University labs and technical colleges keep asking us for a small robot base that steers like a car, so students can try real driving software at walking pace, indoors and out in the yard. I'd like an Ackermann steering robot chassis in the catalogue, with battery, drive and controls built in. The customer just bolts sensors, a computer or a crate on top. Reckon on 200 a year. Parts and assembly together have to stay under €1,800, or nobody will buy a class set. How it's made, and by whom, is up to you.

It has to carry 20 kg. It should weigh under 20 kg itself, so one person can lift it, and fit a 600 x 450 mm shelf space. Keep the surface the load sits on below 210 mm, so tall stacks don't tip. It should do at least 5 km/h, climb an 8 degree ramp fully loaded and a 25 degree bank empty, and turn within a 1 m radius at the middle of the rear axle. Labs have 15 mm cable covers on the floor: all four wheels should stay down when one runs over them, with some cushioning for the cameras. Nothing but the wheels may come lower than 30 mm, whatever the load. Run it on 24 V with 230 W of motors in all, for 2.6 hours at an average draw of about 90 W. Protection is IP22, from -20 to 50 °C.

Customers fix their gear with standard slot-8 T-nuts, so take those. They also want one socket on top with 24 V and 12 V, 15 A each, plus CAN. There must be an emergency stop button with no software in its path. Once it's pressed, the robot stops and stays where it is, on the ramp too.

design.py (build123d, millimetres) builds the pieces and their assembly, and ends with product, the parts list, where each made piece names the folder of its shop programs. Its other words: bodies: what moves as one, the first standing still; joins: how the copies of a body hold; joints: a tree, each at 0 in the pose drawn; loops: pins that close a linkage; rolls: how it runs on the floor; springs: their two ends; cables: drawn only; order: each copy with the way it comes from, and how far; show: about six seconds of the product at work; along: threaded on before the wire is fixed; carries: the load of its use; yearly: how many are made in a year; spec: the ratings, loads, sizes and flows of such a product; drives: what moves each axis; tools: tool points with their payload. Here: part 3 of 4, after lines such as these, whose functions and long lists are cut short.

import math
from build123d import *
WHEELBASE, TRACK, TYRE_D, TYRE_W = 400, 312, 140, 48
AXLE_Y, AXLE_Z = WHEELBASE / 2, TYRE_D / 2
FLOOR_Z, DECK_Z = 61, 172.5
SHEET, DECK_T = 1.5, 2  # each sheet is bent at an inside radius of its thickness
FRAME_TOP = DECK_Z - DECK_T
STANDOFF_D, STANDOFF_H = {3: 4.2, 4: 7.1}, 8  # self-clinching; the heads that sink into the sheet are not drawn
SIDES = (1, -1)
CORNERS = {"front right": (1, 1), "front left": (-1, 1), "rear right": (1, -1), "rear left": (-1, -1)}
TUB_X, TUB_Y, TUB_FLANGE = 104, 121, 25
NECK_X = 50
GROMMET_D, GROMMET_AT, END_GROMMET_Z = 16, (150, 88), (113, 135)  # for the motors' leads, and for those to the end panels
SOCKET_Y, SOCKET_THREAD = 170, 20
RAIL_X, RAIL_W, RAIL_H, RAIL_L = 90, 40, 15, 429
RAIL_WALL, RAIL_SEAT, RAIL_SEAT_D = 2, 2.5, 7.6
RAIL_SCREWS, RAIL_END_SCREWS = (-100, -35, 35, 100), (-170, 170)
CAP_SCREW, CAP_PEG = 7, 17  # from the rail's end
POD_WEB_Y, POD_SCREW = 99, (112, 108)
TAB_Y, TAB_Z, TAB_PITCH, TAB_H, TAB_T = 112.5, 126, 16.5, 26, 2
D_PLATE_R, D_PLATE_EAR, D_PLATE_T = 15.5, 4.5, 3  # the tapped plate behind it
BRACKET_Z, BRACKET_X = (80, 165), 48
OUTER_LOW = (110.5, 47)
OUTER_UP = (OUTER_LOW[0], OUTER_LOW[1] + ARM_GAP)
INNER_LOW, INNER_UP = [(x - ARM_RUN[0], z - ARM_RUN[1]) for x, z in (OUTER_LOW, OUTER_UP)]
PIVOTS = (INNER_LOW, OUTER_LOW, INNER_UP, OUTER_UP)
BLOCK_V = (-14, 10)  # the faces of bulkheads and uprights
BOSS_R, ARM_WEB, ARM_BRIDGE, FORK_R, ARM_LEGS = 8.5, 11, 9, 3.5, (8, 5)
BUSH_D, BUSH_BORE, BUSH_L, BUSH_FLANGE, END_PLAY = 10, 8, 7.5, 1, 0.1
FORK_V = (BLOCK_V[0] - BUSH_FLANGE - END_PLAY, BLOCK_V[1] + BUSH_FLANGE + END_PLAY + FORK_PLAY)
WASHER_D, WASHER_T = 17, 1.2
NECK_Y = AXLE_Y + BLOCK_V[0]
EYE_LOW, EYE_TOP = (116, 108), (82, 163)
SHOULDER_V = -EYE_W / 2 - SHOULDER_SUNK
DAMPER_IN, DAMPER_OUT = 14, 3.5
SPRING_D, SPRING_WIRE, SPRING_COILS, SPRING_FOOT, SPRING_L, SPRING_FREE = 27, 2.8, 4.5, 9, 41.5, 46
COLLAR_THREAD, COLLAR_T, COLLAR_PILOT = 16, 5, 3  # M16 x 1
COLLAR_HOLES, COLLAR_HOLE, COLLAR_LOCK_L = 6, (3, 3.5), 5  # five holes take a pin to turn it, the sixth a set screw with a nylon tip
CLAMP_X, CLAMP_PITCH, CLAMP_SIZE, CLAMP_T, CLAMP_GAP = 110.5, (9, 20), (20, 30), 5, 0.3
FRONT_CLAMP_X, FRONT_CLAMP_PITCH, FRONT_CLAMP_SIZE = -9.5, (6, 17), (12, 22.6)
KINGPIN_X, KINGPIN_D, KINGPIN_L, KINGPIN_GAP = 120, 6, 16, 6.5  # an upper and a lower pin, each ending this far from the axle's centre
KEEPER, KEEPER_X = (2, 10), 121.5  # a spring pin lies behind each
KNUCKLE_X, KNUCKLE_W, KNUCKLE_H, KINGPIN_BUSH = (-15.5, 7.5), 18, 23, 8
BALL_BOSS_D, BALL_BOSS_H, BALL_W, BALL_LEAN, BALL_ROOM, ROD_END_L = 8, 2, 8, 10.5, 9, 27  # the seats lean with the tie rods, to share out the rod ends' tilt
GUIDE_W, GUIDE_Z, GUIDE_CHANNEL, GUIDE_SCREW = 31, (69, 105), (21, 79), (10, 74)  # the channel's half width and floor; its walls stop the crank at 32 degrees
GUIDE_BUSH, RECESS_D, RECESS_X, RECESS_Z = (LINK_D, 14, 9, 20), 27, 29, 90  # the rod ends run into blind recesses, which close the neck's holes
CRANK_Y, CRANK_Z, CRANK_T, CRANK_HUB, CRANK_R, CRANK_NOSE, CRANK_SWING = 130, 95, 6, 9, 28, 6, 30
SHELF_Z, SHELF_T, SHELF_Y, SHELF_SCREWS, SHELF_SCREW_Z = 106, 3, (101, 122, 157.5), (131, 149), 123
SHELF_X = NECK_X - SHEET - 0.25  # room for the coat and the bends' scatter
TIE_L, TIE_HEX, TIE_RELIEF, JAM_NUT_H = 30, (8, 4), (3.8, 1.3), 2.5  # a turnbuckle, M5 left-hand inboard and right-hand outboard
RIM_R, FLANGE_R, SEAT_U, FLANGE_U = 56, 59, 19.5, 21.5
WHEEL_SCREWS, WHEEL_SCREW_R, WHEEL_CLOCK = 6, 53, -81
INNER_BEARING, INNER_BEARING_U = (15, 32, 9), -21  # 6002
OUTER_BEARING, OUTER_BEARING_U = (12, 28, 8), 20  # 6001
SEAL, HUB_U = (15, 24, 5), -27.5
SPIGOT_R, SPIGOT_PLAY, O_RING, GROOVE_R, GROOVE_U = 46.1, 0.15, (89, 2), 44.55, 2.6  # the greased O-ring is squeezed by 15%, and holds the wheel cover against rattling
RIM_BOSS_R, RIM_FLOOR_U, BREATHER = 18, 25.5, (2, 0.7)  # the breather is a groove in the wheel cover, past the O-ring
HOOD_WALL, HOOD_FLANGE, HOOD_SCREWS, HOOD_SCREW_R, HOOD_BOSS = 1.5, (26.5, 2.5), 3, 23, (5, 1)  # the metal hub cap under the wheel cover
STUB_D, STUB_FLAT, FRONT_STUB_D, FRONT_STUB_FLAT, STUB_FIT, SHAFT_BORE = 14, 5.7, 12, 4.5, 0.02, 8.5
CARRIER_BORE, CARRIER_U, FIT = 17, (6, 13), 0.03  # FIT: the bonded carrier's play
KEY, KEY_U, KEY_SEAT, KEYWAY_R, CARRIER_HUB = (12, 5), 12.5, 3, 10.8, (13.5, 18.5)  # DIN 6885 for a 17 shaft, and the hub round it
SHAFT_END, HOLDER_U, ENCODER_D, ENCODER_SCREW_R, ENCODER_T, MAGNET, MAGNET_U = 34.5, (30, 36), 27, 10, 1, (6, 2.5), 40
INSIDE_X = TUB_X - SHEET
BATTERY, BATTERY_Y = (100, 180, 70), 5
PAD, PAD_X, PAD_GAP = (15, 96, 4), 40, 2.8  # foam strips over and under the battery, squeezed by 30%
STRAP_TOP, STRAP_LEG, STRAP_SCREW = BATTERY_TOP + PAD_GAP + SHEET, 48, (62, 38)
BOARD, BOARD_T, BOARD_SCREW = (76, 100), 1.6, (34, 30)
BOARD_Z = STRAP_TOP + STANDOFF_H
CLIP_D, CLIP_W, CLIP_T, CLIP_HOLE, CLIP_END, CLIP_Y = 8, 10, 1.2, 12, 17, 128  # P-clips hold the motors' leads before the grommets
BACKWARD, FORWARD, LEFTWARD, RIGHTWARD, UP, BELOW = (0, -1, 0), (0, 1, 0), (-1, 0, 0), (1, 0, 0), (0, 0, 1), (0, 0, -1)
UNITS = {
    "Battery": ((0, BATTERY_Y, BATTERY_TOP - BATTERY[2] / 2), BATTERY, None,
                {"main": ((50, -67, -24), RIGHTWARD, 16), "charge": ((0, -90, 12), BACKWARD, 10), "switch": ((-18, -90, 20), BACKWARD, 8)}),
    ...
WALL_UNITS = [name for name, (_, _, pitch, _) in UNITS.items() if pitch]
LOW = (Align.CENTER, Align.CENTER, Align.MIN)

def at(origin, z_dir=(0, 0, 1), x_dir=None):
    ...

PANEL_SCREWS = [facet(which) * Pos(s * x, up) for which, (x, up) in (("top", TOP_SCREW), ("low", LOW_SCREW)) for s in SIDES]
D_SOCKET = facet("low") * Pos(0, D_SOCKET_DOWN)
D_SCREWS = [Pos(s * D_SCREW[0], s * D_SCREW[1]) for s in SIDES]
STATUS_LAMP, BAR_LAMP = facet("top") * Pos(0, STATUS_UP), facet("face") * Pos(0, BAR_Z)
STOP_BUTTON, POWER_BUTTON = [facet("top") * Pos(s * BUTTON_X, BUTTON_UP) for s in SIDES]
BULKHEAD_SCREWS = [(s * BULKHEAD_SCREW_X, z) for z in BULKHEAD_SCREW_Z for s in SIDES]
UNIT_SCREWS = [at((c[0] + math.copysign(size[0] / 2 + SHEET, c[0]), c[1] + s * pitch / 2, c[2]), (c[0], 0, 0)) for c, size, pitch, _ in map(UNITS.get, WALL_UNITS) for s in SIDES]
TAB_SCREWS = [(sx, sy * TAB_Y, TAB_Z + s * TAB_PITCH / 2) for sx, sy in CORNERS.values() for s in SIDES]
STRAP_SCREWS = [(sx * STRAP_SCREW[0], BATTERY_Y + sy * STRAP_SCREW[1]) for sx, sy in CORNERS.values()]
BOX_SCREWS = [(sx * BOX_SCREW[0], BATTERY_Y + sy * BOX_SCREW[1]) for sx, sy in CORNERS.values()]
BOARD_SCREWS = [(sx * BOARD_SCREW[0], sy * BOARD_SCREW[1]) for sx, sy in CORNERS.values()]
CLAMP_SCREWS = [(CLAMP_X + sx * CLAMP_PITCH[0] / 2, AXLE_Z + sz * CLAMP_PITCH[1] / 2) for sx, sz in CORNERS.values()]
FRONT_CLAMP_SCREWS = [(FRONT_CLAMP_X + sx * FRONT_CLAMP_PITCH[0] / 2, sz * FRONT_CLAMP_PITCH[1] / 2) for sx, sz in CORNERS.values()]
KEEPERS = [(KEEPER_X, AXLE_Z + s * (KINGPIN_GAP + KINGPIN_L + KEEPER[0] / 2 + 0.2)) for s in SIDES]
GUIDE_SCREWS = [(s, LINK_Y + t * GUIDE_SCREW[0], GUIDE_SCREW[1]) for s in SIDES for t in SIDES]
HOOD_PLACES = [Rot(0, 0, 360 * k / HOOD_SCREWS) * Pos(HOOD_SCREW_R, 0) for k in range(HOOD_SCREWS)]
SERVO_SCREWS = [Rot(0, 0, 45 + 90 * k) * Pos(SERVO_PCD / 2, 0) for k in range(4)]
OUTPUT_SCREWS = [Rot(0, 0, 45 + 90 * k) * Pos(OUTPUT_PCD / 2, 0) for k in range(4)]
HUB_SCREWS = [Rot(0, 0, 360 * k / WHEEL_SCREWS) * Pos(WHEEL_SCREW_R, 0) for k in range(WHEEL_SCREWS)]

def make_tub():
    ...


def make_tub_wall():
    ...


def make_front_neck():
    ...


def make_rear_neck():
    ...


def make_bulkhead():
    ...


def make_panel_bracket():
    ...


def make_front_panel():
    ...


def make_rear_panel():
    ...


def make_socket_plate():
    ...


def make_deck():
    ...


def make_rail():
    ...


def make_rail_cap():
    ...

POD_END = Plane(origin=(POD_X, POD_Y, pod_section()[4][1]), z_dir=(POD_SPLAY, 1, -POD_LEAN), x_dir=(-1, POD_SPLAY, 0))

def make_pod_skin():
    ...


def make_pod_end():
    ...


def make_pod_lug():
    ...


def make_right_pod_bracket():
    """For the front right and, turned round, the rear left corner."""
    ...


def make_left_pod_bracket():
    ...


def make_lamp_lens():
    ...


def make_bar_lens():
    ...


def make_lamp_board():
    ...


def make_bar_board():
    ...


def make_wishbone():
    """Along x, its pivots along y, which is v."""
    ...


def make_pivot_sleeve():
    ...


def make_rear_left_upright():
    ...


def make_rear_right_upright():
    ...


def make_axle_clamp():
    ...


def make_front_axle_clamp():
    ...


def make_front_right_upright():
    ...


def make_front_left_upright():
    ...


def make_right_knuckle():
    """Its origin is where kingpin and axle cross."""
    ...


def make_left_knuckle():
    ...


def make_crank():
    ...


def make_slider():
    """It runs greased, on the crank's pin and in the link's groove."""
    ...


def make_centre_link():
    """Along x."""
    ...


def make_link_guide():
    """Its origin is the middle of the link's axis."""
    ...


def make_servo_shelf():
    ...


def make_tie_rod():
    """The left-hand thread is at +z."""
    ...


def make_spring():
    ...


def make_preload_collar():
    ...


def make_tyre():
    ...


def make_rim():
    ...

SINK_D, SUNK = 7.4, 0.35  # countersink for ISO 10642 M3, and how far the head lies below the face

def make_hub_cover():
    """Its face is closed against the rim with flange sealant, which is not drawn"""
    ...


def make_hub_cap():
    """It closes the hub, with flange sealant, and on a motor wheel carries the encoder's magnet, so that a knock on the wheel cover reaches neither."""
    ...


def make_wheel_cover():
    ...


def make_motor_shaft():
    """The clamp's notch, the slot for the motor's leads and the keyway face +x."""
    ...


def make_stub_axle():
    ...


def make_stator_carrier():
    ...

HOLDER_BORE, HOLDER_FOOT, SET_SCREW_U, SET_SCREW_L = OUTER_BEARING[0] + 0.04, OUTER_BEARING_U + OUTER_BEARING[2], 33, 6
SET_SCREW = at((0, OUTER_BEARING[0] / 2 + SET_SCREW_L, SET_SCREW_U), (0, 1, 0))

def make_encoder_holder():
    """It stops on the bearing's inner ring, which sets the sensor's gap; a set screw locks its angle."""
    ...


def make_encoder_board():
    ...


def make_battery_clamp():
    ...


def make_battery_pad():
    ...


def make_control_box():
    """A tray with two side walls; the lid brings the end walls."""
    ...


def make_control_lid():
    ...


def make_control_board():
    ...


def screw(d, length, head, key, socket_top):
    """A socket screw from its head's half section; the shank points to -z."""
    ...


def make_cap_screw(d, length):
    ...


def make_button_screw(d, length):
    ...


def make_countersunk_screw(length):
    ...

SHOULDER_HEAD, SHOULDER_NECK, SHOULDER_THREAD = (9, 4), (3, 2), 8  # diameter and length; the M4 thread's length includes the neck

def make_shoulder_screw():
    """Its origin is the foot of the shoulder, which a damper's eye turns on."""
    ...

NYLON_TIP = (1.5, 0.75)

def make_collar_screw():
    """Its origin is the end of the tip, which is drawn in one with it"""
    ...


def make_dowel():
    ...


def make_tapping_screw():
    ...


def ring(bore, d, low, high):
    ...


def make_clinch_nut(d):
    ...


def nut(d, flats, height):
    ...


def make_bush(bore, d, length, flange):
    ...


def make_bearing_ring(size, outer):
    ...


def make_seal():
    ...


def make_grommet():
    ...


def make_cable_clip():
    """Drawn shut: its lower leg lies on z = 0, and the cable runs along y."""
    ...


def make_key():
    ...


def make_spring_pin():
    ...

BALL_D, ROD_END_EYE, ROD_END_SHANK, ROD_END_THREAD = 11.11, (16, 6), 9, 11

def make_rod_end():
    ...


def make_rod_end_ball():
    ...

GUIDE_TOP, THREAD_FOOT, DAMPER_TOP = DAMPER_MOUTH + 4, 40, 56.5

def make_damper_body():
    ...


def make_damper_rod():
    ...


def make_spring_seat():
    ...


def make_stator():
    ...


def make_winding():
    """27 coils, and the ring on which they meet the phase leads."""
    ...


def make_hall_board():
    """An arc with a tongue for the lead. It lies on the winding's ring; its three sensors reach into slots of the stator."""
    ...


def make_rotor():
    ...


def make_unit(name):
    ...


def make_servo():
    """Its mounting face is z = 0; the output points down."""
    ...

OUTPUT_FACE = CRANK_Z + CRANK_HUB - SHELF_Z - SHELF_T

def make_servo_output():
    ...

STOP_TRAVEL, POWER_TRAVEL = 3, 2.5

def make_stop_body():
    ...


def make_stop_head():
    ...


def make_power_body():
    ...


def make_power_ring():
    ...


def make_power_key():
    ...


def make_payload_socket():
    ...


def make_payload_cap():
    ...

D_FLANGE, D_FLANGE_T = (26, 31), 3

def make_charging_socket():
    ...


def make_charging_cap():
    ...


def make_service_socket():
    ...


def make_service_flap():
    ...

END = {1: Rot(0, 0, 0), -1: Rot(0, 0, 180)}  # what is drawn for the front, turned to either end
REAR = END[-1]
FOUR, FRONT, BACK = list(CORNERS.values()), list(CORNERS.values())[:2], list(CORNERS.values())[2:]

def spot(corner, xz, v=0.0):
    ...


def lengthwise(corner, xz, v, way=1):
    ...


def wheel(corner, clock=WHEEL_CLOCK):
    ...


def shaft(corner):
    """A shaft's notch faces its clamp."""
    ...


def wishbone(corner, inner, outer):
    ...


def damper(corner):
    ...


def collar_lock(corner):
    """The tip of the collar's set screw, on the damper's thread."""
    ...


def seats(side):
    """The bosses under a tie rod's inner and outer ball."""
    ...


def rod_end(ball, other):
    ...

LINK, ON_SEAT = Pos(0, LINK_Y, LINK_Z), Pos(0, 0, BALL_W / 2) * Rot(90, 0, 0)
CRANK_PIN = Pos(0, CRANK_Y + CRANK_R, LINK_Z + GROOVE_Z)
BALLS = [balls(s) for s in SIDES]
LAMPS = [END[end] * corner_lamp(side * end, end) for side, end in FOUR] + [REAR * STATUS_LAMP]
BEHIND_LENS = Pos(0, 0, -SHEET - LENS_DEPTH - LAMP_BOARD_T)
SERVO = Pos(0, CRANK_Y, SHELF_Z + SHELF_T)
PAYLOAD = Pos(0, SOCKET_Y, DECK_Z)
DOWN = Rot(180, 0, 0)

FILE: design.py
CLIPS = [at((s * (NECK_X - STANDOFF_H), -CLIP_Y, GROMMET_AT[1]), (-s, 0, 0), (0, 0, 1)) for s in SIDES]


def pod_end(corner):
    """One flat plate serves all four ends, turned over where the corner is mirrored."""
    flip = lambda v: Vector(corner[0] * v.X, corner[1] * v.Y, v.Z)
    return at(flip(POD_END.origin - POD_END.z_dir * SHEET / 2), flip(POD_END.z_dir) * corner[0] * corner[1], flip(POD_END.x_dir))


if __name__ == "__main__":
    bush, kingpin_bush, sleeve, washer = make_bush(BUSH_BORE, BUSH_D, BUSH_L, 15), make_bush(KINGPIN_D, KINGPIN_BUSH, 4, 12), make_pivot_sleeve(), ring(5.3, WASHER_D, 0, WASHER_T)
    m2x5, m3x10, m4x10, m4x16, m4x30, m5x16, m5x40 = [make_cap_screw(*size) for size in ((2, 5), (3, 10), (4, 10), (4, 16), (4, 30), (5, 16), (5, 40))]
    b3x6, b4x8, c3x8, c3x12, tapping, shoulder = make_button_screw(3, 6), make_button_screw(4, 8), make_countersunk_screw(8), make_countersunk_screw(12), make_tapping_screw(), make_shoulder_screw()
    clinch3, clinch4, standoff3, standoff4 = make_clinch_nut(3), make_clinch_nut(4), ring(3, STANDOFF_D[3], 0, STANDOFF_H), ring(4, STANDOFF_D[4], 0, STANDOFF_H)
    wall, bulkhead, panel_bracket, rail, rail_cap, grommet = make_tub_wall(), make_bulkhead(), make_panel_bracket(), make_rail(), make_rail_cap(), make_grommet()
    pod_skin, end_plate, pod_lug, lamp_lens, led_board = make_pod_skin(), make_pod_end(), make_pod_lug(), make_lamp_lens(), make_lamp_board()
    arm, clamp, tie_rod, eye_end, ball, jam_nut, button_nut = make_wishbone(), make_axle_clamp(), make_tie_rod(), make_rod_end(), make_rod_end_ball(), nut(5, 8, JAM_NUT_H), nut(22, 25, 3)
    tube, rod, seat, spring, collar = make_damper_body(), make_damper_rod(), make_spring_seat(), make_spring(), make_preload_collar()
    tyre, rim, hub_cover, wheel_cover, seal, stub_axle, motor_shaft = make_tyre(), make_rim(), make_hub_cover(), make_wheel_cover(), make_seal(), make_stub_axle(), make_motor_shaft()
    races = {(size, outer): make_bearing_ring(size, outer) for size in (INNER_BEARING, OUTER_BEARING) for outer in (False, True)}
    carrier, stator, winding, rotor, holder, encoder = make_stator_carrier(), make_stator(), make_winding(), make_rotor(), make_encoder_holder(), make_encoder_board()
    dowel, guide_bush, front_clamp, collar_screw, hub_cap, hall_board = make_dowel(), make_bush(*GUIDE_BUSH), make_front_axle_clamp(), make_collar_screw(), make_hub_cap(), make_hall_board()
    magnet = Cylinder(MAGNET[0] / 2, MAGNET[1], align=LOW)
    right_bracket, left_bracket = make_right_pod_bracket(), make_left_pod_bracket()
    pad, clip, key, keeper, socket_plate, b3x8 = make_battery_pad(), make_cable_clip(), make_key(), make_spring_pin(), make_socket_plate(), make_button_screw(3, 8)
    o_ring, set_screw, clip_washer = Torus(sum(O_RING) / 2, O_RING[1] / 2), screw(3, SET_SCREW_L, [(1.5, 0)], 1.5, 0), ring(4.3, 9, 0, 0.8)
    pivot_face = FORK_V[1] + ARM_LEGS[1]
    assembly = Compound(children=[
        make_tub(),  # Tub-1
        *[END[e] * wall for e in SIDES],  # Tub wall
        make_front_neck(),  # Front neck-1
        REAR * make_rear_neck(),  # Rear neck-1
        *[Pos(s * RAIL_X, y, FRAME_TOP - SHEET) * DOWN * clinch4 for s in SIDES for y in RAIL_SCREWS],  # Clinch nut M4
        *[END[e] * at((x, NECK_Y - SHEET, z), (0, -1, 0)) * clinch4 for e in SIDES for x, z in BULKHEAD_SCREWS],  # Clinch nut M4
        *[Pos(x, y, FLOOR_Z) * standoff4 for x, y in STRAP_SCREWS],  # Standoff M4
        *[at((s * NECK_X, -GROMMET_AT[0], GROMMET_AT[1]), (s, 0, 0)) * grommet for s in SIDES],  # Grommet
        *[END[e] * at((0, NECK_Y, z), (0, 1, 0)) * grommet for e in SIDES for z in END_GROMMET_Z],  # Grommet
        *[place * Pos(CLIP_HOLE, 0, -STANDOFF_H) * standoff4 for place in CLIPS],  # Standoff M4
        *[place * clip for place in CLIPS],  # Cable clip
        *[place * Pos(CLIP_HOLE, 0, 2 * CLIP_T + 0.2) * clip_washer for place in CLIPS],  # Clip washer
        *[place * Pos(CLIP_HOLE, 0, 2 * CLIP_T + 1) * b4x8 for place in CLIPS],  # Clip screw with thread lock
        *[END[e] * Pos(0, AXLE_Y, 0) * bulkhead for e in SIDES],  # Bulkhead
        *[END[e] * panel_bracket for e in SIDES],  # Panel bracket
        *[END[e] * at((x, AXLE_Y + BLOCK_V[1] + SHEET * (z > BRACKET_Z[0]), z), (0, 1, 0)) * m4x30 for e in SIDES for x, z in BULKHEAD_SCREWS],  # Bulkhead screw with thread lock

        make_deck(),  # Deck-1
        *[Pos(s * RAIL_X, 0, DECK_Z) * rail for s in SIDES],  # Rail
        *[Pos(s * RAIL_X, y, DECK_Z + RAIL_SEAT) * m4x10 for s in SIDES for y in RAIL_SCREWS],  # Rail screw with thread lock
        *[Pos(s * RAIL_X, y, FRAME_TOP) * DOWN * b4x8 for s in SIDES for y in RAIL_END_SCREWS],  # Rail end screw with thread lock
        *[Pos(sx * RAIL_X, sy * RAIL_L / 2, DECK_Z) * END[sy] * rail_cap for sx, sy in FOUR],  # Rail cap
        *[Pos(sx * RAIL_X, sy * (RAIL_L / 2 + CAP_SCREW), FRAME_TOP) * DOWN * tapping for sx, sy in FOUR],  # Rail cap screw
        PAYLOAD * make_payload_socket(),  # Payload socket-1
        PAYLOAD * make_payload_cap(),  # Payload socket cap-1
        PAYLOAD * Pos(0, 0, -DECK_T - 3) * Rot(0, 0, 90) * nut(SOCKET_THREAD, 23, 3),  # Payload socket nut-1
        *[END[s] * pod_skin for s in SIDES],  # Pod skin

        *[pod_end(c) * end_plate for c in FOUR],  # Pod end
        *[Pos(0, sy * (POD_WEB_Y + SHEET / 2), 0) * END[sx] * pod_lug for sx, sy in FOUR],  # Pod lug
        *[END[e] * right_bracket for e in SIDES],  # Right pod bracket
        *[END[e] * left_bracket for e in SIDES],  # Left pod bracket
        *[at((s * (TUB_X + TAB_T), y, z), (s, 0, 0)) * b3x6 for s, y, z in TAB_SCREWS],  # Pod bracket screw with thread lock
        *[at((sx * POD_SCREW[0], sy * (POD_WEB_Y + SHEET), POD_SCREW[1]), (0, sy, 0)) * b3x6 for sx, sy in FOUR],  # Pod screw with thread lock

        make_front_panel(),  # Front panel-1
        REAR * make_rear_panel(),  # Rear panel-1
        *[END[e] * place * b3x6 for e in SIDES for place in PANEL_SCREWS],  # Panel screw with thread lock
        *[place * lamp_lens for place in LAMPS],  # Lamp lens
        *[place * BEHIND_LENS * led_board for place in LAMPS],  # Lamp board
        BAR_LAMP * make_bar_lens(),  # Bar lens-1
        BAR_LAMP * BEHIND_LENS * make_bar_board(),  # Bar board-1
        D_SOCKET * make_service_socket(),  # Service socket-1
        D_SOCKET * make_service_flap(),  # Service socket flap-1
        REAR * D_SOCKET * make_charging_socket(),  # Charging socket-1
        REAR * D_SOCKET * make_charging_cap(),  # Charging socket cap-1
        *[END[e] * D_SOCKET * place * Pos(0, 0, D_FLANGE_T) * b3x8 for e in SIDES for place in D_SCREWS],  # Socket screw with thread lock
        *[END[e] * D_SOCKET * Pos(0, 0, -SHEET - D_PLATE_T) * socket_plate for e in SIDES],  # Socket plate
        REAR * STOP_BUTTON * make_stop_body(),  # Emergency stop body-1
        REAR * STOP_BUTTON * make_stop_head(),  # Emergency stop head-1
        REAR * POWER_BUTTON * make_power_body(),  # Power button body-1
        REAR * POWER_BUTTON * make_power_ring(),  # Power button light ring-1
        REAR * POWER_BUTTON * make_power_key(),  # Power button key-1
        *[REAR * place * Pos(0, 0, -SHEET - 3) * button_nut for place in (STOP_BUTTON, POWER_BUTTON)],  # Button nut

        *[wishbone(c, *ends) * arm for c in FOUR for ends in (PIVOTS[:2], PIVOTS[2:])],  # Wishbone
        *[lengthwise(c, p, v, way) * bush for c in FOUR for p in PIVOTS for v, way in zip(BLOCK_V, (-1, 1))],  # Pivot bush
        *[lengthwise(c, p, FORK_V[0]) * sleeve for c in FOUR for p in PIVOTS],  # Pivot sleeve
        *[lengthwise(c, p, pivot_face) * washer for c in FOUR for p in PIVOTS],  # Pivot washer
        *[lengthwise(c, p, pivot_face + WASHER_T) * m5x40 for c in FOUR for p in PIVOTS],  # Pivot screw with thread lock
        Pos(0, AXLE_Y, 0) * make_front_right_upright(),  # Front right upright-1
        Pos(0, AXLE_Y, 0) * make_front_left_upright(),  # Front left upright-1
        REAR * Pos(0, AXLE_Y, 0) * make_rear_right_upright(),  # Rear right upright-1
        REAR * Pos(0, AXLE_Y, 0) * make_rear_left_upright(),  # Rear left upright-1
        *[at(spot(c, (CLAMP_X, AXLE_Z), STUB_FLAT), (0, -1, 0), (1, 0, 0)) * clamp for c in BACK],  # Axle clamp
        *[lengthwise(c, p, STUB_FLAT + CLAMP_T) * m4x16 for c in BACK for p in CLAMP_SCREWS],  # Clamp screw with thread lock
        *[damper(c) * tube for c in FOUR],  # Damper body
        *[damper(c) * rod for c in FOUR],  # Damper rod
        *[damper(c) * seat for c in FOUR],  # Damper spring seat
        *[damper(c) * Pos(0, 0, SPRING_FOOT) * spring for c in FOUR],  # Spring
        *[damper(c) * Pos(0, 0, SPRING_FOOT + SPRING_L) * collar for c in FOUR],  # Preload collar
        *[collar_lock(c) * collar_screw for c in FOUR],  # Collar screw
        *[lengthwise(c, p, SHOULDER_V) * shoulder for c in FOUR for p in (EYE_LOW, EYE_TOP)],  # Damper screw with thread lock

        Pos(spot(FRONT[0], (KINGPIN_X, AXLE_Z))) * make_right_knuckle(),  # Right knuckle-1
        Pos(spot(FRONT[1], (KINGPIN_X, AXLE_Z))) * make_left_knuckle(),  # Left knuckle-1
        *[at(spot(c, (KINGPIN_X, AXLE_Z + s * KINGPIN_GAP)), (0, 0, s)) * dowel for c in FRONT for s in SIDES],  # Kingpin
        *[lengthwise(c, p, KEEPER[1] / 2) * keeper for c in FRONT for p in KEEPERS],  # Kingpin keeper
        *[at(spot(c, (KINGPIN_X + FRONT_CLAMP_X, AXLE_Z), FRONT_STUB_FLAT), (0, 1, 0), (1, 0, 0)) * front_clamp for c in FRONT],  # Front axle clamp
        *[lengthwise(c, (KINGPIN_X + x, AXLE_Z + z), FRONT_STUB_FLAT + CLAMP_T) * m3x10 for c in FRONT for x, z in FRONT_CLAMP_SCREWS],  # Front clamp screw with thread lock
        *[at(spot(c, (KINGPIN_X, AXLE_Z + s * KNUCKLE_H / 2)), (0, 0, s)) * kingpin_bush for c in FRONT for s in SIDES],  # Kingpin bush
        make_servo_shelf(),  # Servo shelf-1
        *[at((s * (SHELF_X - SHELF_T), y, SHELF_SCREW_Z), (-s, 0, 0)) * clinch4 for s in SIDES for y in SHELF_SCREWS],  # Clinch nut M4
        *[at((s * NECK_X, y, SHELF_SCREW_Z), (s, 0, 0)) * b4x8 for s in SIDES for y in SHELF_SCREWS],  # Shelf screw with thread lock
        SERVO * make_servo(),  # Steering servo-1
        SERVO * make_servo_output(),  # Steering servo output-1
        *[Pos(0, CRANK_Y, SHELF_Z) * place * DOWN * m4x10 for place in SERVO_SCREWS],  # Servo screw with thread lock
        Pos(0, CRANK_Y, CRANK_Z) * make_crank(),  # Steering crank-1
        *[Pos(0, CRANK_Y, CRANK_Z) * place * DOWN * m4x16 for place in OUTPUT_SCREWS],  # Crank screw with thread lock
        CRANK_PIN * Pos(0, 0, 0.5) * dowel,  # Crank pin-1
        CRANK_PIN * make_slider(),  # Slider-1
        LINK * make_link_guide(),  # Link guide-1
        *[at((s * NECK_X, y, z), (s, 0, 0)) * b4x8 for s, y, z in GUIDE_SCREWS],  # Guide screw with thread lock
        *[LINK * at((s * RECESS_X, 0, 0), (s, 0, 0)) * guide_bush for s in SIDES],  # Guide bush
        LINK * make_centre_link(),  # Centre link-1
        *[rod_end((a + b) / 2, b) * tie_rod for a, b in BALLS],  # Tie rod
        *[rod_end(a, b) * eye_end for a, b in BALLS],  # Left-hand rod end
        *[seats(s)[0] * ON_SEAT * ball for s in SIDES],  # Left-hand rod end ball
        *[rod_end(a, b) * Pos(0, 0, -ROD_END_L - JAM_NUT_H) * jam_nut for a, b in BALLS],  # Left-hand jam nut
        *[rod_end(b, a) * eye_end for a, b in BALLS],  # Rod end
        *[seats(s)[1] * ON_SEAT * ball for s in SIDES],  # Rod end ball
        *[rod_end(b, a) * Pos(0, 0, -ROD_END_L - JAM_NUT_H) * jam_nut for a, b in BALLS],  # Jam nut
        *[place * Pos(0, 0, BALL_W) * m5x16 for s in SIDES for place in seats(s)],  # Rod end screw with thread lock

        *[wheel(c) * tyre for c in FOUR],  # Tyre
        *[wheel(c) * rim for c in FOUR],  # Rim
        *[wheel(c) * hub_cover for c in FOUR],  # Hub cover
        *[wheel(c) * place * Pos(0, 0, SUNK - TYRE_W / 2) * DOWN * c3x12 for c in FOUR for place in HUB_SCREWS],  # Hub screw with thread lock
        *[wheel(c) * hub_cap for c in FOUR],  # Hub cap
        *[wheel(c) * place * Pos(0, 0, RIM_FLOOR_U + HOOD_FLANGE[1]) * b3x8 for c in FOUR for place in HOOD_PLACES],  # Hub cap screw with thread lock
        *[wheel(c) * wheel_cover for c in FOUR],  # Wheel cover
        *[wheel(c) * Pos(0, 0, FLANGE_U + GROOVE_U / 2) * o_ring for c in FOUR],  # O-ring
        *[wheel(c) * Pos(WHEEL_SCREW_R, 0, TYRE_W / 2 - 0.04) * c3x8 for c in FOUR],  # Wheel cover screw with nylon patch
        *[wheel(c) * Pos(0, 0, HUB_U) * seal for c in FOUR],  # Shaft seal
        *[wheel(c) * Pos(0, 0, INNER_BEARING_U) * races[INNER_BEARING, False] for c in FOUR],  # Bearing 6002 inner ring
        *[wheel(c) * Pos(0, 0, INNER_BEARING_U) * races[INNER_BEARING, True] for c in FOUR],  # Bearing 6002 outer ring
        *[wheel(c) * Pos(0, 0, OUTER_BEARING_U) * races[OUTER_BEARING, False] for c in FOUR],  # Bearing 6001 inner ring
        *[wheel(c) * Pos(0, 0, OUTER_BEARING_U) * races[OUTER_BEARING, True] for c in FOUR],  # Bearing 6001 outer ring
        *[shaft(c) * stub_axle for c in FRONT],  # Stub axle
        *[shaft(c) * motor_shaft for c in BACK],  # Motor shaft
        *[shaft(c) * at((CARRIER_BORE / 2 - KEY_SEAT, 0, KEY_U), (1, 0, 0), (0, 0, 1)) * key for c in BACK],  # Shaft key
        *[shaft(c) * carrier for c in BACK],  # Stator carrier
        *[shaft(c) * stator for c in BACK],  # Hub motor stator
        *[shaft(c) * winding for c in BACK],  # Hub motor winding
        *[shaft(c) * hall_board for c in BACK],  # Hub motor Hall board
        *[wheel(c) * rotor for c in BACK],  # Hub motor rotor
        *[shaft(c) * holder for c in BACK],  # Encoder holder
        *[shaft(c) * SET_SCREW * set_screw for c in BACK],  # Set screw with thread lock
        *[shaft(c) * Pos(0, 0, HOLDER_U[1]) * encoder for c in BACK],  # Encoder board
        *[shaft(c) * Pos(s * ENCODER_SCREW_R, 0, HOLDER_U[1] + ENCODER_T) * m2x5 for c in BACK for s in SIDES],  # Encoder screw with thread lock
        *[wheel(c) * Pos(0, 0, MAGNET_U) * magnet for c in BACK],  # Encoder magnet

        Pos(UNITS["Battery"][0]) * make_unit("Battery"),  # Battery-1
        Pos(UNITS["Motor driver"][0]) * make_unit("Motor driver"),  # Motor driver-1
        Pos(UNITS["Fuse box"][0]) * make_unit("Fuse box"),  # Fuse box-1
        Pos(UNITS["Contactor"][0]) * make_unit("Contactor"),  # Contactor-1
        Pos(UNITS["Converter"][0]) * make_unit("Converter"),  # Converter-1
        Pos(UNITS["Brake relay"][0]) * make_unit("Brake relay"),  # Brake relay-1
        Pos(UNITS["Brake resistor"][0]) * make_unit("Brake resistor"),  # Brake resistor-1
        *[place * b4x8 for place in UNIT_SCREWS],  # Unit screw with thread lock
        *[Pos(s * PAD_X, BATTERY_Y, z) * pad for z in (FLOOR_Z + SHEET, STRAP_TOP - SHEET - PAD[2]) for s in SIDES],  # Battery pad
        make_battery_clamp(),  # Battery clamp-1
        *[Pos(x, y, FLOOR_Z + STANDOFF_H + SHEET) * b4x8 for x, y in STRAP_SCREWS],  # Battery clamp screw with thread lock
        *[Pos(x, y, STRAP_TOP - SHEET) * DOWN * clinch3 for x, y in BOX_SCREWS],  # Clinch nut M3
        Pos(0, BATTERY_Y, STRAP_TOP) * make_control_box(),  # Control box-1
        *[Pos(x, BATTERY_Y + y, STRAP_TOP) * standoff3 for x, y in BOARD_SCREWS],  # Standoff M3
        Pos(0, BATTERY_Y, BOARD_Z) * make_control_board(),  # Control board-1
        *[Pos(x, BATTERY_Y + y, BOARD_Z + BOARD_T) * b3x6 for x, y in BOARD_SCREWS],  # Board screw with thread lock
        Pos(0, BATTERY_Y, STRAP_TOP) * make_control_lid(),  # Control lid-1
        *[Pos(x, y, STRAP_TOP + 2 * SHEET) * b3x6 for x, y in BOX_SCREWS],  # Box screw with thread lock
        *[at((s * INSIDE_X, y, z), (-s, 0, 0)) * clinch3 for s, y, z in TAB_SCREWS],  # Clinch nut M3
        *[at((sx * POD_SCREW[0], sy * (POD_WEB_Y - TAB_T), POD_SCREW[1]), (0, -sy, 0)) * clinch3 for sx, sy in FOUR],  # Clinch nut M3
        *[END[e] * place * Pos(0, 0, -2 * SHEET) * DOWN * clinch3 for e in SIDES for place in PANEL_SCREWS],  # Clinch nut M3
    ])


# ================================================================ pieces
def made(folder, material, finish, **more):
    return {"folder": folder, "material": material, "finish": finish, **more}


def unit(name, material, finish, grams, *threads, **more):
    return {"bought": name, "material": material, "finish": finish, "grams": grams, **({"threads": list(threads)} if threads else {}), **more}


def thread(male, d, pitch, start, end, **more):
    return {"male": male, "d": d, "pitch": pitch, "from": list(start), "to": list(end), **more}


def wall_threads(name):
    (x, _, _), size, pitch, _ = UNITS[name]
    return [thread(False, 4, 0.7, *[(math.copysign(size[0] / 2 - depth, x), s * pitch / 2, 0) for depth in (0, 8)]) for s in SIDES]


STEEL, SHEET_ALLOY, ALLOY = "steel DC01", "aluminium 5052-H32", "aluminium 6061-T6"
BLACK, PALE, ANODISED, BLACK_STAINLESS = "black paint", "#e8e8ea paint", "black anodised", "#2c2c2e paint"
DAMPER = "oil damper for coil-over, 65 between eyes, 17.5 stroke, body M16 x 1"
HUB_MOTOR = "frameless outrunner motor 100 x 22, 27 slots, 30 magnets, three Hall sensors, 24 V 100 W, 3.9 N m"
STEERING_SERVO = "geared servo actuator 24 V 30 W, 100:1, 6 N m, absolute encoder, CAN"
ROD_END, LEFT_ROD_END = [f"female rod end M5, {hand}-hand, bore 5, 5.3 kN" for hand in ("right", "left")]
ROD_END_TAP = (5, 0.8, (0, 0, -ROD_END_L), (0, 0, ROD_END_THREAD - ROD_END_L))
STOP_SWITCH, POWER_SWITCH = "emergency stop button 22 mm, twist to release, 2 NC, 24 V 3 A", "latching push button 22 mm with green light ring, 24 V 3 A"
PAYLOAD_SOCKET, CHARGING_SOCKET, SERVICE_SOCKET = "panel socket M20, 7 poles, 15 A, with cap", "flanged charging socket 24 V 20 A with latch and cap", "flanged CAN socket with latch and flap"
BUTTON_THREAD = thread(True, 22, 1, (0, 0, 0), (0, 0, -16))

# Thread lock is a pre-applied medium-strength adhesive (DIN 267-27); the wheel cover's screw has a nylon patch, since adhesive crazes ASA.
# Tightening: M5 5 N m, M4 2 N m, M3 1 N m, the dampers' shoulder screws 0.5 N m, the wheel cover's 0.4 N m, the collars' 0.1 N m.
PIECES = {
    **{name: made(name.lower().replace(" ", "_"), material, finish) for material, finish, names in (
        (STEEL, BLACK, ("Tub", "Tub wall", "Front neck", "Rear neck", "Panel bracket", "Front panel", "Rear panel", "Servo shelf")),
        ("alloy steel 42CrMo4", BLACK, ("Axle clamp", "Front axle clamp")),
        (STEEL, "zinc steel", ("Socket plate",)),
        (STEEL, PALE, ("Right pod bracket", "Left pod bracket")),
        (SHEET_ALLOY, PALE, ("Deck", "Pod skin", "Pod end", "Pod lug")),
        (SHEET_ALLOY, "aluminium", ("Battery clamp", "Control box", "Control lid")),
        ("aluminium 6063-T6", "aluminium", ("Rail",)),
        (ALLOY, ANODISED, ("Bulkhead", "Wishbone", "Front right upright", "Front left upright", "Rear right upright", "Rear left upright", "Right knuckle", "Left knuckle",
                           "Steering crank", "Link guide", "Rim", "Hub cover", "Hub cap")),
        (ALLOY, "aluminium", ("Stator carrier", "Encoder holder")),
        (ALLOY, "red anodised", ("Preload collar",)),
        ("alloy steel 42CrMo4", "zinc steel", ("Motor shaft", "Stub axle")),
        ("stainless steel 303", "stainless steel", ("Pivot sleeve", "Tie rod", "Centre link")),
        ("phosphor bronze", "bronze", ("Slider",)),
        ("spring steel", "#a3161c paint", ("Spring",)),
        ("rubber NR", "black rubber", ("Tyre",)),
        ("ASA", "#1c1c1e plastic", ("Wheel cover", "Rail cap")),
        ("PC", "white plastic", ("Lamp lens", "Bar lens")),
        ("foam", "black rubber", ("Battery pad",)),
        ("FR4", "green plastic", ("Control board", "Encoder board", "Lamp board", "Bar board"))) for name in names},
    **{name: {"bought": standard, "finish": finish, **({"material": "stainless steel 304"} if finish in (BLACK_STAINLESS, "stainless steel") else {})} for standard, finish, names in (
        ("ISO4762 M2x5", "zinc steel", ("Encoder screw with thread lock",)),
        ("ISO4762 M3x10", "zinc steel", ("Front clamp screw with thread lock",)),
        ("ISO4762 M4x10", "zinc steel", ("Rail screw with thread lock", "Servo screw with thread lock")),
        ("ISO4762 M4x16", "zinc steel", ("Clamp screw with thread lock", "Crank screw with thread lock")),
        ("ISO4762 M4x30", "zinc steel", ("Bulkhead screw with thread lock",)),
        ("ISO4762 M5x16", "zinc steel", ("Rod end screw with thread lock",)),
        ("ISO4762 M5x40", "zinc steel", ("Pivot screw with thread lock",)),
        ("ISO7380 M3x6", BLACK_STAINLESS, ("Panel screw with thread lock",)),
        ("ISO7380 M3x8", "zinc steel", ("Socket screw with thread lock", "Hub cap screw with thread lock")),
        ("ISO4026 M3x6", "zinc steel", ("Set screw with thread lock",)),
        ("ISO7089 M4", "zinc steel", ("Clip washer",)),
        ("ORING 89x2", "black rubber", ("O-ring",)),
        ("ISO7380 M3x6", "zinc steel", ("Pod bracket screw with thread lock", "Pod screw with thread lock", "Board screw with thread lock", "Box screw with thread lock")),
        ("ISO7380 M4x8", "zinc steel", ("Rail end screw with thread lock", "Unit screw with thread lock", "Battery clamp screw with thread lock", "Clip screw with thread lock")),
        ("ISO7380 M4x8", BLACK_STAINLESS, ("Shelf screw with thread lock", "Guide screw with thread lock")),
        ("ISO10642 M3x8", BLACK_STAINLESS, ("Wheel cover screw with nylon patch",)),
        ("ISO10642 M3x12", BLACK_STAINLESS, ("Hub screw with thread lock",)),
        ("TAPPING 2.9x9.5", "zinc steel", ("Rail cap screw",)),
        ("ISO4035 M5", "zinc steel", ("Jam nut",)),
        ("ISO2338 6x16", "stainless steel", ("Kingpin", "Crank pin")),
        ("CLINCH M3", "zinc steel", ("Clinch nut M3",)),
        ("CLINCH M4", "zinc steel", ("Clinch nut M4",)),
        ("STANDOFF M3x8", "zinc steel", ("Standoff M3",)),
        ("STANDOFF M4x8", "zinc steel", ("Standoff M4",)),
        ("BEARING 6001", "steel", ("Bearing 6001 inner ring", "Bearing 6001 outer ring")),
        ("BEARING 6002", "steel", ("Bearing 6002 inner ring", "Bearing 6002 outer ring"))) for name in names},
    "Pivot bush": unit("flanged plain bush 8 x 10 x 7.5, flange 15, plastic", "acetal (POM)", "dark grey plastic", 0.45),
    "Kingpin bush": unit("flanged plain bush 6 x 8 x 4, flange 12, plastic", "acetal (POM)", "dark grey plastic", 0.2),
    "Guide bush": unit("flanged plain bush 12 x 14 x 9, flange 20, plastic", "acetal (POM)", "dark grey plastic", 0.8),
    "Cable clip": unit("nylon P-clip 8 mm, 10 wide, M4, black", "PA6", "black plastic", 0.75, flexible=True),
    "Collar screw": unit("set screw with nylon tip M3 x 5, socket 1.5", "steel", "blackened steel", 0.15, thread(True, 3, 0.5, (0, 0, NYLON_TIP[1]), (0, 0, COLLAR_LOCK_L))),
    "Shaft key": unit("parallel key DIN6885 A 5 x 5 x 12, steel C45", "steel C45", "bright steel", 2.1),
    "Kingpin keeper": unit("slotted spring pin ISO 8752 2 x 10, stainless", "stainless spring steel 301", "stainless steel", 0.15, flexible=True),
    "Pivot washer": unit("large washer 5.3 x 17 x 1.2", "steel", "zinc steel", 1.9),
    "Damper screw with thread lock": unit("shoulder screw 5 x 10, M4, 12.9, black zinc flake", "alloy steel 12.9", "black paint", 4, thread(True, 4, 0.7, (0, 0, -SHOULDER_NECK[1]), (0, 0, -SHOULDER_THREAD))),
    "Rod end": unit(ROD_END, "steel", "zinc steel", 12.2, thread(False, *ROD_END_TAP)),
    "Rod end ball": unit(ROD_END, "steel", "chrome", 3.8),
    "Left-hand rod end": unit(LEFT_ROD_END, "steel", "zinc steel", 12.2, thread(False, *ROD_END_TAP, hand="left")),
    "Left-hand rod end ball": unit(LEFT_ROD_END, "steel", "chrome", 3.8),
    "Left-hand jam nut": unit("thin nut DIN 439 M5, left-hand", "steel", "zinc steel", 0.7, thread(False, 5, 0.8, (0, 0, 0), (0, 0, JAM_NUT_H), hand="left")),
    "Grommet": unit("rubber grommet for a 16 mm hole, 16 x 12, 1.5 mm panel", "rubber EPDM", "black rubber", 1.3),
    "Shaft seal": unit("radial shaft seal 15 x 24 x 5, NBR", "rubber NBR", "black rubber", 2.5),
    "Damper body": unit(DAMPER, "aluminium", ANODISED, 14, thread(True, COLLAR_THREAD, 1, (0, 0, DAMPER_TOP), (0, 0, THREAD_FOOT))),
    "Damper rod": unit(DAMPER, "steel", "blackened steel", 12),
    "Damper spring seat": unit(DAMPER, "aluminium", "#a3161c paint", 3),
    "Hub motor stator": unit(HUB_MOTOR, "electrical steel M270-35A", "steel", 420),
    "Hub motor winding": unit(HUB_MOTOR, "copper", "copper", 220),
    "Hub motor Hall board": unit(HUB_MOTOR, "FR4", "green plastic", 2),
    "Hub motor rotor": unit(HUB_MOTOR, "steel", "steel", 280),
    "Encoder magnet": unit("diametric magnet 6 x 2.5, NdFeB", "steel", "nickel", 0.5),
    "Steering servo": unit(STEERING_SERVO, "aluminium", ANODISED, 490, *[thread(False, 4, 0.7, p.position, p.position + Vector(0, 0, 8)) for p in SERVO_SCREWS]),
    "Steering servo output": unit(STEERING_SERVO, "steel", "steel", 40, *[thread(False, 4, 0.7, *[p.position + Vector(0, 0, OUTPUT_FACE + z) for z in (0, 9)]) for p in OUTPUT_SCREWS]),
    "Battery": unit("lithium-ion battery pack 24 V 12 Ah, 288 Wh, with 50 A protection board, thermistor, switch input and 15 A charge fuse", "ABS", "#23407a plastic", 2000),
    "Motor driver": unit("two-channel brushless servo driver 24 V, 2 x 15 A, with Hall and ABZ inputs, logic supply, enable input, brake chopper and CAN", "aluminium", ANODISED, 450, *wall_threads("Motor driver")),
    "Fuse box": unit("fuse box 32 V with 50 A main fuse and 30, 15, 15 and 2 A blade fuses", "PA6", "black plastic", 120, *wall_threads("Fuse box")),
    "Contactor": unit("DC contactor 24 V 50 A with a 5 A fused tap, coil 24 V 2 W", "PA6", "black plastic", 90, *wall_threads("Contactor")),
    "Converter": unit("DC-DC converter 24 V to 12 V 15 A, fused output", "aluminium", "aluminium", 250, *wall_threads("Converter")),
    "Brake relay": unit("power relay 4 NC 30 A, coil 24 V 2.5 W", "PA6", "black plastic", 90, *wall_threads("Brake relay")),
    "Brake resistor": unit("aluminium-housed brake resistor 8.2 ohm 75 W", "aluminium", "aluminium", 90, *wall_threads("Brake resistor")),
    "Emergency stop body": unit(STOP_SWITCH, "stainless steel 304", "stainless steel", 30, BUTTON_THREAD),
    "Emergency stop head": unit(STOP_SWITCH, "aluminium", "#b3202a paint", 10),
    "Power button body": unit(POWER_SWITCH, "stainless steel 304", "stainless steel", 25, BUTTON_THREAD),
    "Power button light ring": unit(POWER_SWITCH, "PC", "#1fb864 plastic", 1),
    "Power button key": unit(POWER_SWITCH, "stainless steel 304", "stainless steel", 4),
    "Button nut": unit("panel nut M22 x 1, 25 across flats", "brass C360", "nickel", 4, thread(False, 22, 1, (0, 0, 0), (0, 0, 3))),
    "Payload socket": unit(PAYLOAD_SOCKET, "zinc", "chrome", 35, thread(True, SOCKET_THREAD, 1, (0, 0, 0), (0, 0, -12))),
    "Payload socket cap": unit(PAYLOAD_SOCKET, "TPE", "#2a2a2c plastic", 5),
    "Payload socket nut": unit("panel nut M20 x 1, 23 across flats", "brass C360", "nickel", 3.5, thread(False, SOCKET_THREAD, 1, (0, 0, 0), (0, 0, 3))),
    "Charging socket": unit(CHARGING_SOCKET, "PA6", "black plastic", 22),
    "Charging socket cap": unit(CHARGING_SOCKET, "TPE", "black plastic", 4),
    "Service socket": unit(SERVICE_SOCKET, "zinc", "nickel", 30),
    "Service socket flap": unit(SERVICE_SOCKET, "TPE", "black plastic", 2),
}


# ================================================================ bodies, joints and order of assembly
def copies(name, first=1, count=1):
    return [f"{name}-{first + n}" for n in range(count)]


def put(names, way, travel):
    return {"put": [names] if isinstance(names, str) else list(names), "from": list(Vector(way).normalized()), "travel": travel}


def group(name, first, *steps):
    return {"group": name, "steps": [{"put": [first] if isinstance(first, str) else first}, *steps]}


def z_of(place, sense=1):
    return place.z_axis.direction * sense


POD_BRACKETS = [f"{'Right' if sx == sy else 'Left'} pod bracket-{1 if sy > 0 else 2}" for sx, sy in FOUR]
DROOP, BUMP = -6, 22.5  # degrees at the wishbones, ended by each damper's piston and buffer: 5 down and 19.5 up at the wheel
LINK_TRAVEL = GUIDE_CHANNEL[0] - CRANK_NOSE
bodies = {"frame": ["Tub-1"], "crank": ["Steering crank-1", "Crank pin-1", "Steering servo output-1", *copies("Crank screw with thread lock", 1, 4)],
          "centre link": ["Centre link-1"], "slider": ["Slider-1"], "stop head": ["Emergency stop head-1"], "power key": ["Power button key-1"]}
joints = [{"name": "steering", "type": "hinge", "on": "frame", "moves": "crank", "at": [0, CRANK_Y, CRANK_Z], "axis": list(BELOW), "range": [-CRANK_SWING, CRANK_SWING]},
          {"name": "centre link", "type": "slide", "on": "frame", "moves": "centre link", "at": list(LINK.position), "axis": list(RIGHTWARD), "range": [-LINK_TRAVEL, LINK_TRAVEL]},
          {"name": "slider", "type": "slide", "on": "centre link", "moves": "slider", "at": list(CRANK_PIN.position), "axis": list(BACKWARD), "range": [0, CRANK_R - math.sqrt(CRANK_R ** 2 - LINK_TRAVEL ** 2)]},
          *[{"name": name, "type": "slide", "on": "frame", "moves": body, "at": list((REAR * place).position), "axis": list(z_of(REAR * place, -1)), "range": [0, travel], "holds_by": pair}
            for name, body, place, travel, pair in (("emergency stop", "stop head", STOP_BUTTON, STOP_TRAVEL, ["Emergency stop body-1", "Emergency stop head-1"]),
                                                    ("power button", "power key", POWER_BUTTON, POWER_TRAVEL, ["Power button body-1", "Power button key-1"]))]]
joins = [*[[a, b, "weld"] for wall_copy, neck_copy in (("Tub wall-1", "Front neck-1"), ("Tub wall-2", "Rear neck-1")) for a, b in (("Tub-1", wall_copy), (wall_copy, neck_copy), ("Tub-1", neck_copy))],
         *[[copy, sheet, "press"] for sheet, fasteners in (
             ("Tub-1", copies("Clinch nut M4", 1, 8) + copies("Standoff M4", 1, 4) + copies("Clinch nut M3", 5, 8)), ("Front neck-1", copies("Clinch nut M4", 9, 6)),
             ("Rear neck-1", copies("Clinch nut M4", 15, 6) + copies("Standoff M4", 5, 2)), ("Servo shelf-1", copies("Clinch nut M4", 21, 4)),
             ("Battery clamp-1", copies("Clinch nut M3", 1, 4)), ("Control box-1", copies("Standoff M3", 1, 4)),
             *[(bracket, copies("Clinch nut M3", n)) for n, bracket in enumerate(POD_BRACKETS, 13)],
             ("Panel bracket-1", copies("Clinch nut M3", 17, 4)), ("Panel bracket-2", copies("Clinch nut M3", 21, 4))) for copy in fasteners],
         *[[f"Grommet-{n}", "Front neck-1" if n in (3, 4) else "Rear neck-1", "snap"] for n in range(1, 7)],
         *[[copy, "Link guide-1", "press"] for copy in copies("Guide bush", 1, 2)], ["Crank pin-1", "Steering crank-1", "press"],
         *[[f"{piece}-{n}", f"Pod skin-{2 - n % 2}", "weld"] for piece in ("Pod end", "Pod lug") for n in (1, 2, 3, 4)],
         *[[f"Lamp lens-{n}", other, "glue"] for n in range(1, 6) for other in ("Front panel-1" if n < 3 else "Rear panel-1", f"Lamp board-{n}")],
         ["Payload socket cap-1", "Payload socket-1", "press"], ["Bar lens-1", "Front panel-1", "glue"], ["Bar lens-1", "Bar board-1", "glue"],
         *[[f"Battery pad-{n}", "Tub-1" if n < 3 else "Battery clamp-1", "glue"] for n in (1, 2, 3, 4)]]
loops, springs = [{"between": ["slider", "crank"], "at": list(CRANK_PIN.position), "axis": list(UP)}], []
bulkhead_steps, arm_steps, corner_steps = {1: [], -1: []}, [], []

for k, (name, corner) in enumerate(CORNERS.items()):
    n, (side, end), front = k + 1, corner, corner[1] > 0
    out, inward, ahead, behind, rising = (side, 0, 0), (-side, 0, 0), (0, end, 0), (0, -end, 0), [0, -side, 0]
    block, hub = f"{name.capitalize()} upright-1", f"{name} knuckle" if front else f"{name} upright"
    pivot = lambda piece, *which: [f"{piece}-{4 * k + p + 1}" for p in which]
    bushes = lambda face, *which: [f"Pivot bush-{8 * k + 2 * p + face}" for p in which]
    bushed = lambda *which: [put(bushes(1, *which), behind, 30), put(bushes(2, *which), ahead, 30), put(pivot("Pivot sleeve", *which), ahead, 50)]
    bolted = lambda *which: [put(pivot("Pivot washer", *which), ahead, 80), put(pivot("Pivot screw with thread lock", *which), ahead, 110)]
    hinge = lambda label, on, moves, xz, **more: {"name": f"{name} {label}", "type": "hinge", "on": on, "moves": f"{name} {moves}", "at": list(spot(corner, xz)), "axis": rising, **more}
    along_damper, rings = z_of(damper(corner)), lambda size: [f"Bearing {size} inner ring-{n}", f"Bearing {size} outer ring-{n}"]
    axle = f"Stub axle-{n}" if front else f"Motor shaft-{n - 2}"
    hub_screws, cap_screws = copies("Hub screw with thread lock", WHEEL_SCREWS * k + 1, WHEEL_SCREWS), copies("Hub cap screw with thread lock", HOOD_SCREWS * k + 1, HOOD_SCREWS)

    for label, number, which in (("lower arm", 2 * k + 1, (0, 1)), ("upper arm", 2 * k + 2, (2, 3))):
        bodies[f"{name} {label}"] = [f"Wishbone-{number}", *pivot("Pivot sleeve", *which), *pivot("Pivot washer", *which), *pivot("Pivot screw with thread lock", *which)]
    bodies[f"{name} upright"] = [block, *bushes(1, 1, 3), *bushes(2, 1, 3), f"Damper screw with thread lock-{2 * k + 1}"]
    bodies[f"{name} damper"] = [f"Damper body-{n}", f"Preload collar-{n}", f"Collar screw-{n}"]
    bodies[f"{name} damper rod"] = [f"Damper rod-{n}", f"Damper spring seat-{n}", f"Spring-{n}"]
    bodies[f"{name} wheel"] = [*[f"{piece}-{n}" for piece in ("Rim", "Tyre", "Hub cover", "Hub cap", "Wheel cover", "Wheel cover screw with nylon patch", "O-ring", "Shaft seal")], rings(6001)[1], rings(6002)[1],
                               *hub_screws, *cap_screws]
    bodies.setdefault(hub, []).extend([axle, rings(6001)[0], rings(6002)[0]])
    joints += [hinge("suspension", "frame", "lower arm", INNER_LOW, range=[DROOP, BUMP], holds_by="load", lifted=True), hinge("lower pivot", f"{name} lower arm", "upright", OUTER_LOW),
               hinge("upper pivot", "frame", "upper arm", INNER_UP), hinge("damper eye", "frame", "damper", EYE_TOP),
               {"name": f"{name} damper stroke", "type": "slide", "on": f"{name} damper", "moves": f"{name} damper rod", "at": list(spot(corner, EYE_LOW)), "axis": list(along_damper),
                "range": [-DAMPER_OUT, DAMPER_IN]}]
    loops += [{"between": [f"{name} {link}", f"{name} upright"], "at": list(spot(corner, xz)), "axis": rising} for link, xz in (("upper arm", OUTER_UP), ("damper rod", EYE_LOW))]
    springs.append({"copy": f"Spring-{n}", "from": [f"{name} damper rod", list((damper(corner) * Pos(0, 0, SPRING_FOOT)).position)],
                    "to": [f"{name} damper", list((damper(corner) * Pos(0, 0, SPRING_FOOT + SPRING_L)).position)]})
    joins += [*[[copy, f"Bulkhead-{1 if front else 2}", "press"] for face in (1, 2) for copy in bushes(face, 0, 2)], *[[copy, block, "press"] for face in (1, 2) for copy in bushes(face, 1, 3)],
              [f"Spring-{n}", f"Damper spring seat-{n}", "rests"], [f"Tyre-{n}", f"Rim-{n}", "glue"], [f"Shaft seal-{n}", f"Hub cover-{n}", "press"],
              [rings(6001)[1], f"Rim-{n}", "press"], [rings(6002)[1], f"Hub cover-{n}", "press"], [rings(6001)[0], axle, "press"], [rings(6002)[0], axle, "press"]]
    bulkhead_steps[end] += bushed(0, 2)
    arm_steps += [put(copies("Wishbone", 2 * k + 1, 2), out, 90), *bolted(0, 2)]
    corner_steps += [group(f"{name} damper", [f"Damper body-{n}", f"Damper rod-{n}", f"Damper spring seat-{n}"], put(f"Spring-{n}", along_damper, 70), put(f"Preload collar-{n}", along_damper, 30),
                           put(f"Collar screw-{n}", z_of(collar_lock(corner)), 20)),
                     group(f"{name} hub cover", f"Hub cover-{n}", put(rings(6002), out, 20), put(f"Shaft seal-{n}", inward, 20))]
    closing = [put(f"O-ring-{n}", out, 30), put(f"Tyre-{n}", inward, 100), put(f"@{name} hub cover", inward, 60), put(hub_screws, inward, 60)]
    if front:
        knuckle, tie, ball_screws = f"{'Right' if side > 0 else 'Left'} knuckle-1", f"{name} tie rod", copies("Rod end screw with thread lock", 2 * k + 1, 2)
        kingpins, keepers, kingpin_bushes = [copies(piece, 2 * k + 1, 2) for piece in ("Kingpin", "Kingpin keeper", "Kingpin bush")]
        clamp_plate, clamp_screws = f"Front axle clamp-{n}", copies("Front clamp screw with thread lock", 4 * k + 1, 4)
        inner_ball, outer_ball = BALLS[k]
        bodies[f"{name} upright"] += [*kingpins, *keepers]
        bodies[hub] += [knuckle, *kingpin_bushes, f"Rod end ball-{n}", ball_screws[1]]
        bodies["centre link"] += [f"Left-hand rod end ball-{n}", ball_screws[0]]
        bodies[tie] = [f"{piece}-{n}" for piece in ("Tie rod", "Rod end", "Jam nut", "Left-hand rod end", "Left-hand jam nut")]
        joints += [{"name": f"{name} kingpin", "type": "hinge", "on": f"{name} upright", "moves": hub, "at": list(spot(corner, (KINGPIN_X, AXLE_Z))), "axis": list(UP)},
                   {"name": tie, "type": "ball", "on": "centre link", "moves": tie, "at": list(inner_ball), "axis": list((outer_ball - inner_ball).normalized())}]
        loops.append({"between": [tie, hub], "type": "ball", "at": list(outer_ball), "axis": list(UP)})
        joins += [*[[copy, block, "press"] for copy in kingpins + keepers], *[[copy, knuckle, "press"] for copy in kingpin_bushes]]
        corner_steps += [group(f"{name} knuckle", knuckle, put(kingpin_bushes[0], UP, 15), put(kingpin_bushes[1], BELOW, 15)),
                         group(tie, f"Tie rod-{n}", put(f"Left-hand jam nut-{n}", inner_ball - outer_ball, 30), put([f"Left-hand rod end-{n}", f"Left-hand rod end ball-{n}"], inner_ball - outer_ball, 30),
                               put(f"Jam nut-{n}", outer_ball - inner_ball, 30), put([f"Rod end-{n}", f"Rod end ball-{n}"], outer_ball - inner_ball, 30))]
        swivel = [put(f"@{name} knuckle", out, 40), put(kingpins[0], UP, 50), put(kingpins[1], BELOW, 40), put(keepers, ahead, 30)]
        linking = [put(f"@{tie}", out, 100), *[put(copy, z_of(place), 110) for copy, place in zip(ball_screws, seats(side))]]
        inside = [put(axle, inward, 90), *closing, put(f"Hub cap-{n}", out, 30)]
    else:
        m, swivel, linking = n - 2, [], []
        motor = {piece: f"{piece}-{m}" for piece in ("Shaft key", "Stator carrier", "Hub motor stator", "Hub motor winding", "Hub motor Hall board", "Encoder holder", "Set screw with thread lock", "Encoder board")}
        clamp_plate, clamp_screws = f"Axle clamp-{m}", copies("Clamp screw with thread lock", 4 * m - 3, 4)
        bodies[hub] += [*motor.values(), *copies("Encoder screw with thread lock", 2 * m - 1, 2)]
        bodies[f"{name} wheel"] += [f"Hub motor rotor-{m}", f"Encoder magnet-{m}"]
        joins += [[motor["Stator carrier"], axle, "glue"], [motor["Hub motor stator"], motor["Stator carrier"], "glue"],
                  [f"Hub motor rotor-{m}", f"Rim-{n}", "glue"], [f"Encoder magnet-{m}", f"Hub cap-{n}", "glue"]]
        corner_steps += [group(f"{name} shaft", axle, put(motor["Shaft key"], ahead, 20)),
                         group(f"{name} stator", [motor[f"Hub motor {part}"] for part in ("stator", "winding", "Hall board")], put(motor["Stator carrier"], inward, 40), put(f"@{name} shaft", inward, 70)),
                         group(f"{name} hub cap", f"Hub cap-{n}", put(f"Encoder magnet-{m}", inward, 30))]
        # The stator goes in on a pilot mandrel, which lies in the shaft's bore and the outer bearing, and keeps it off the magnets
        inside = [put(f"Hub motor rotor-{m}", inward, 50), put(f"@{name} stator", inward, 90), *closing, put(motor["Encoder holder"], out, 20),
                  put(motor["Set screw with thread lock"], z_of(shaft(corner) * SET_SCREW), 70), put(motor["Encoder board"], out, 20), put(copies("Encoder screw with thread lock", 2 * m - 1, 2), out, 20), put(f"@{name} hub cap", out, 30)]
    bodies[hub] += [clamp_plate, *clamp_screws]
    joints.append({"name": f"{name} wheel", "type": "hinge", "on": hub, "moves": f"{name} wheel", "at": list(wheel(corner).position), "axis": [-1, 0, 0]})
    # A rear wheel's clamp lies behind the wishbones' legs and goes on first; a front wheel goes on last, after the tie rod
    wheeled = [put(f"@{name} wheel", out, 100), put(clamp_plate, ahead, 80), put(clamp_screws, ahead, 90)]
    corner_steps += [group(f"{name} wheel", f"Rim-{n}", put(rings(6001), inward, 60), *inside, put(cap_screws, out, 30), put(f"Wheel cover-{n}", out, 40), put(f"Wheel cover screw with nylon patch-{n}", out, 40)),
                     group(f"{name} upright", block, *bushed(1, 3), *swivel, put(f"@{name} damper", along_damper, 30), put(f"Damper screw with thread lock-{2 * k + 1}", ahead, 40), *wheeled * (not front)),
                     put(f"@{name} upright", out, 100), *bolted(1, 3), put(f"Damper screw with thread lock-{2 * k + 2}", ahead, 90), *linking, *wheeled * front]


def lamp_steps(numbers):
    return [put(f"{piece}-{n}", z_of(LAMPS[n - 1], -1), 60) for n in numbers for piece in ("Lamp lens", "Lamp board")]


def screwed(name, first, places, travel=40):
    return [put(f"{name}-{n}", z_of(place), travel) for n, place in enumerate(places, first)]


def unit_steps(*names):
    """Lowered on the centre line, and moved to the wall; the low ones pass over the standoffs."""
    steps = []
    for name in names:
        x, _, z = UNITS[name][0]
        steps += [{"put": [f"{name}-1"], "path": [[0, 0, 3.5]] * (z < 120) + [[-x, 0, 0], [0, 0, 130]]}, put(copies("Unit screw with thread lock", 2 * WALL_UNITS.index(name) + 1, 2), (x, 0, 0), 120)]
    return steps


# The frame is welded and coated before the grommets go in; the harness is laid before the deck goes on, and has no step of its own
ORDER = [
    {"put": ["Tub-1"]},
    *[{"put": copies("Clinch nut M4", first, 4), "path": [[0, 0, -10], [-s * 40, 0, 0], [0, 0, 40]]} for s, first in zip(SIDES, (1, 5))],
    *[{"put": copies("Clinch nut M3", 5 + 2 * k, 2), "path": [[-sx * 40, 0, 0], [0, 0, 70]]} for k, (sx, _) in enumerate(FOUR)],
    put(copies("Standoff M4", 1, 4), BELOW, 20), put("Tub wall-1", (0, 1, 0), 80), put("Tub wall-2", (0, -1, 0), 80),
    group("front neck", "Front neck-1", put(copies("Clinch nut M4", 9, 6), (0, -1, 0), 80)), put("@front neck", UP, 120),
    group("rear neck", "Rear neck-1", put(copies("Clinch nut M4", 15, 6), (0, 1, 0), 80), put("Standoff M4-5", (1, 0, 0), 20), put("Standoff M4-6", (-1, 0, 0), 20)),
    put("@rear neck", UP, 120),
    put("Grommet-1", RIGHTWARD, 70), put("Grommet-2", LEFTWARD, 70), put(copies("Grommet", 3, 2), FORWARD, 30), put(copies("Grommet", 5, 2), BACKWARD, 30),
    *unit_steps("Brake relay", "Brake resistor", "Motor driver", "Fuse box", "Contactor", "Converter"),
    group("link guide", "Link guide-1", put("Guide bush-1", RIGHTWARD, 40), put("Guide bush-2", LEFTWARD, 40)),
    put("@link guide", UP, 110), put(copies("Guide screw with thread lock", 1, 2), RIGHTWARD, 90), put(copies("Guide screw with thread lock", 3, 2), LEFTWARD, 90),
    put("Centre link-1", RIGHTWARD, 170), put("Slider-1", UP, 90),
    *[step for n, e in enumerate(SIDES, 1) for step in (group(f"bulkhead {n}", f"Bulkhead-{n}", *bulkhead_steps[e]), put(f"@bulkhead {n}", (0, e, 0), 40),
                                                        put(copies("Bulkhead screw with thread lock", 6 * n - 5, 2), (0, e, 0), 100))],
    *arm_steps,
    group("servo shelf", "Servo shelf-1", *[{"put": copies("Clinch nut M4", first, 2), "path": [[-s * 15, 0, 0], [0, 0, 30]]} for s, first in zip(SIDES, (21, 23))]),
    group("crank", "Steering crank-1", put("Crank pin-1", UP, 30)),
    group("steering servo", ["Steering servo-1", "Steering servo output-1"], put("@servo shelf", BELOW, 60), put(copies("Servo screw with thread lock", 1, 4), BELOW, 40),
          put("@crank", BELOW, 30), put(copies("Crank screw with thread lock", 1, 4), BELOW, 30)),
    put("@steering servo", UP, 110), put(copies("Shelf screw with thread lock", 1, 2), (1, 0, 0), 90), put(copies("Shelf screw with thread lock", 3, 2), (-1, 0, 0), 90),
    *corner_steps,
    *[{"put": [f"{piece}-{n}"], "path": [[-s * 30, 0, 0], [0, 0, 100]]} for n, s in enumerate(SIDES, 1) for piece in ("Cable clip", "Clip washer", "Clip screw with thread lock")],
    *[step for n, e in enumerate(SIDES, 1) for step in (
        group(f"panel bracket {n}", f"Panel bracket-{n}", *[{"put": [f"Clinch nut M3-{k}"], "path": [list(z_of(END[e] * place, -5)), [math.copysign(40, (END[e] * place).position.X), 0, 0]]}
                                                            for k, place in enumerate(PANEL_SCREWS, 13 + 4 * n)]),
        put(f"@panel bracket {n}", (0, e, 0), 100), put(copies("Bulkhead screw with thread lock", 6 * n - 3, 4), (0, e, 0), 100))],
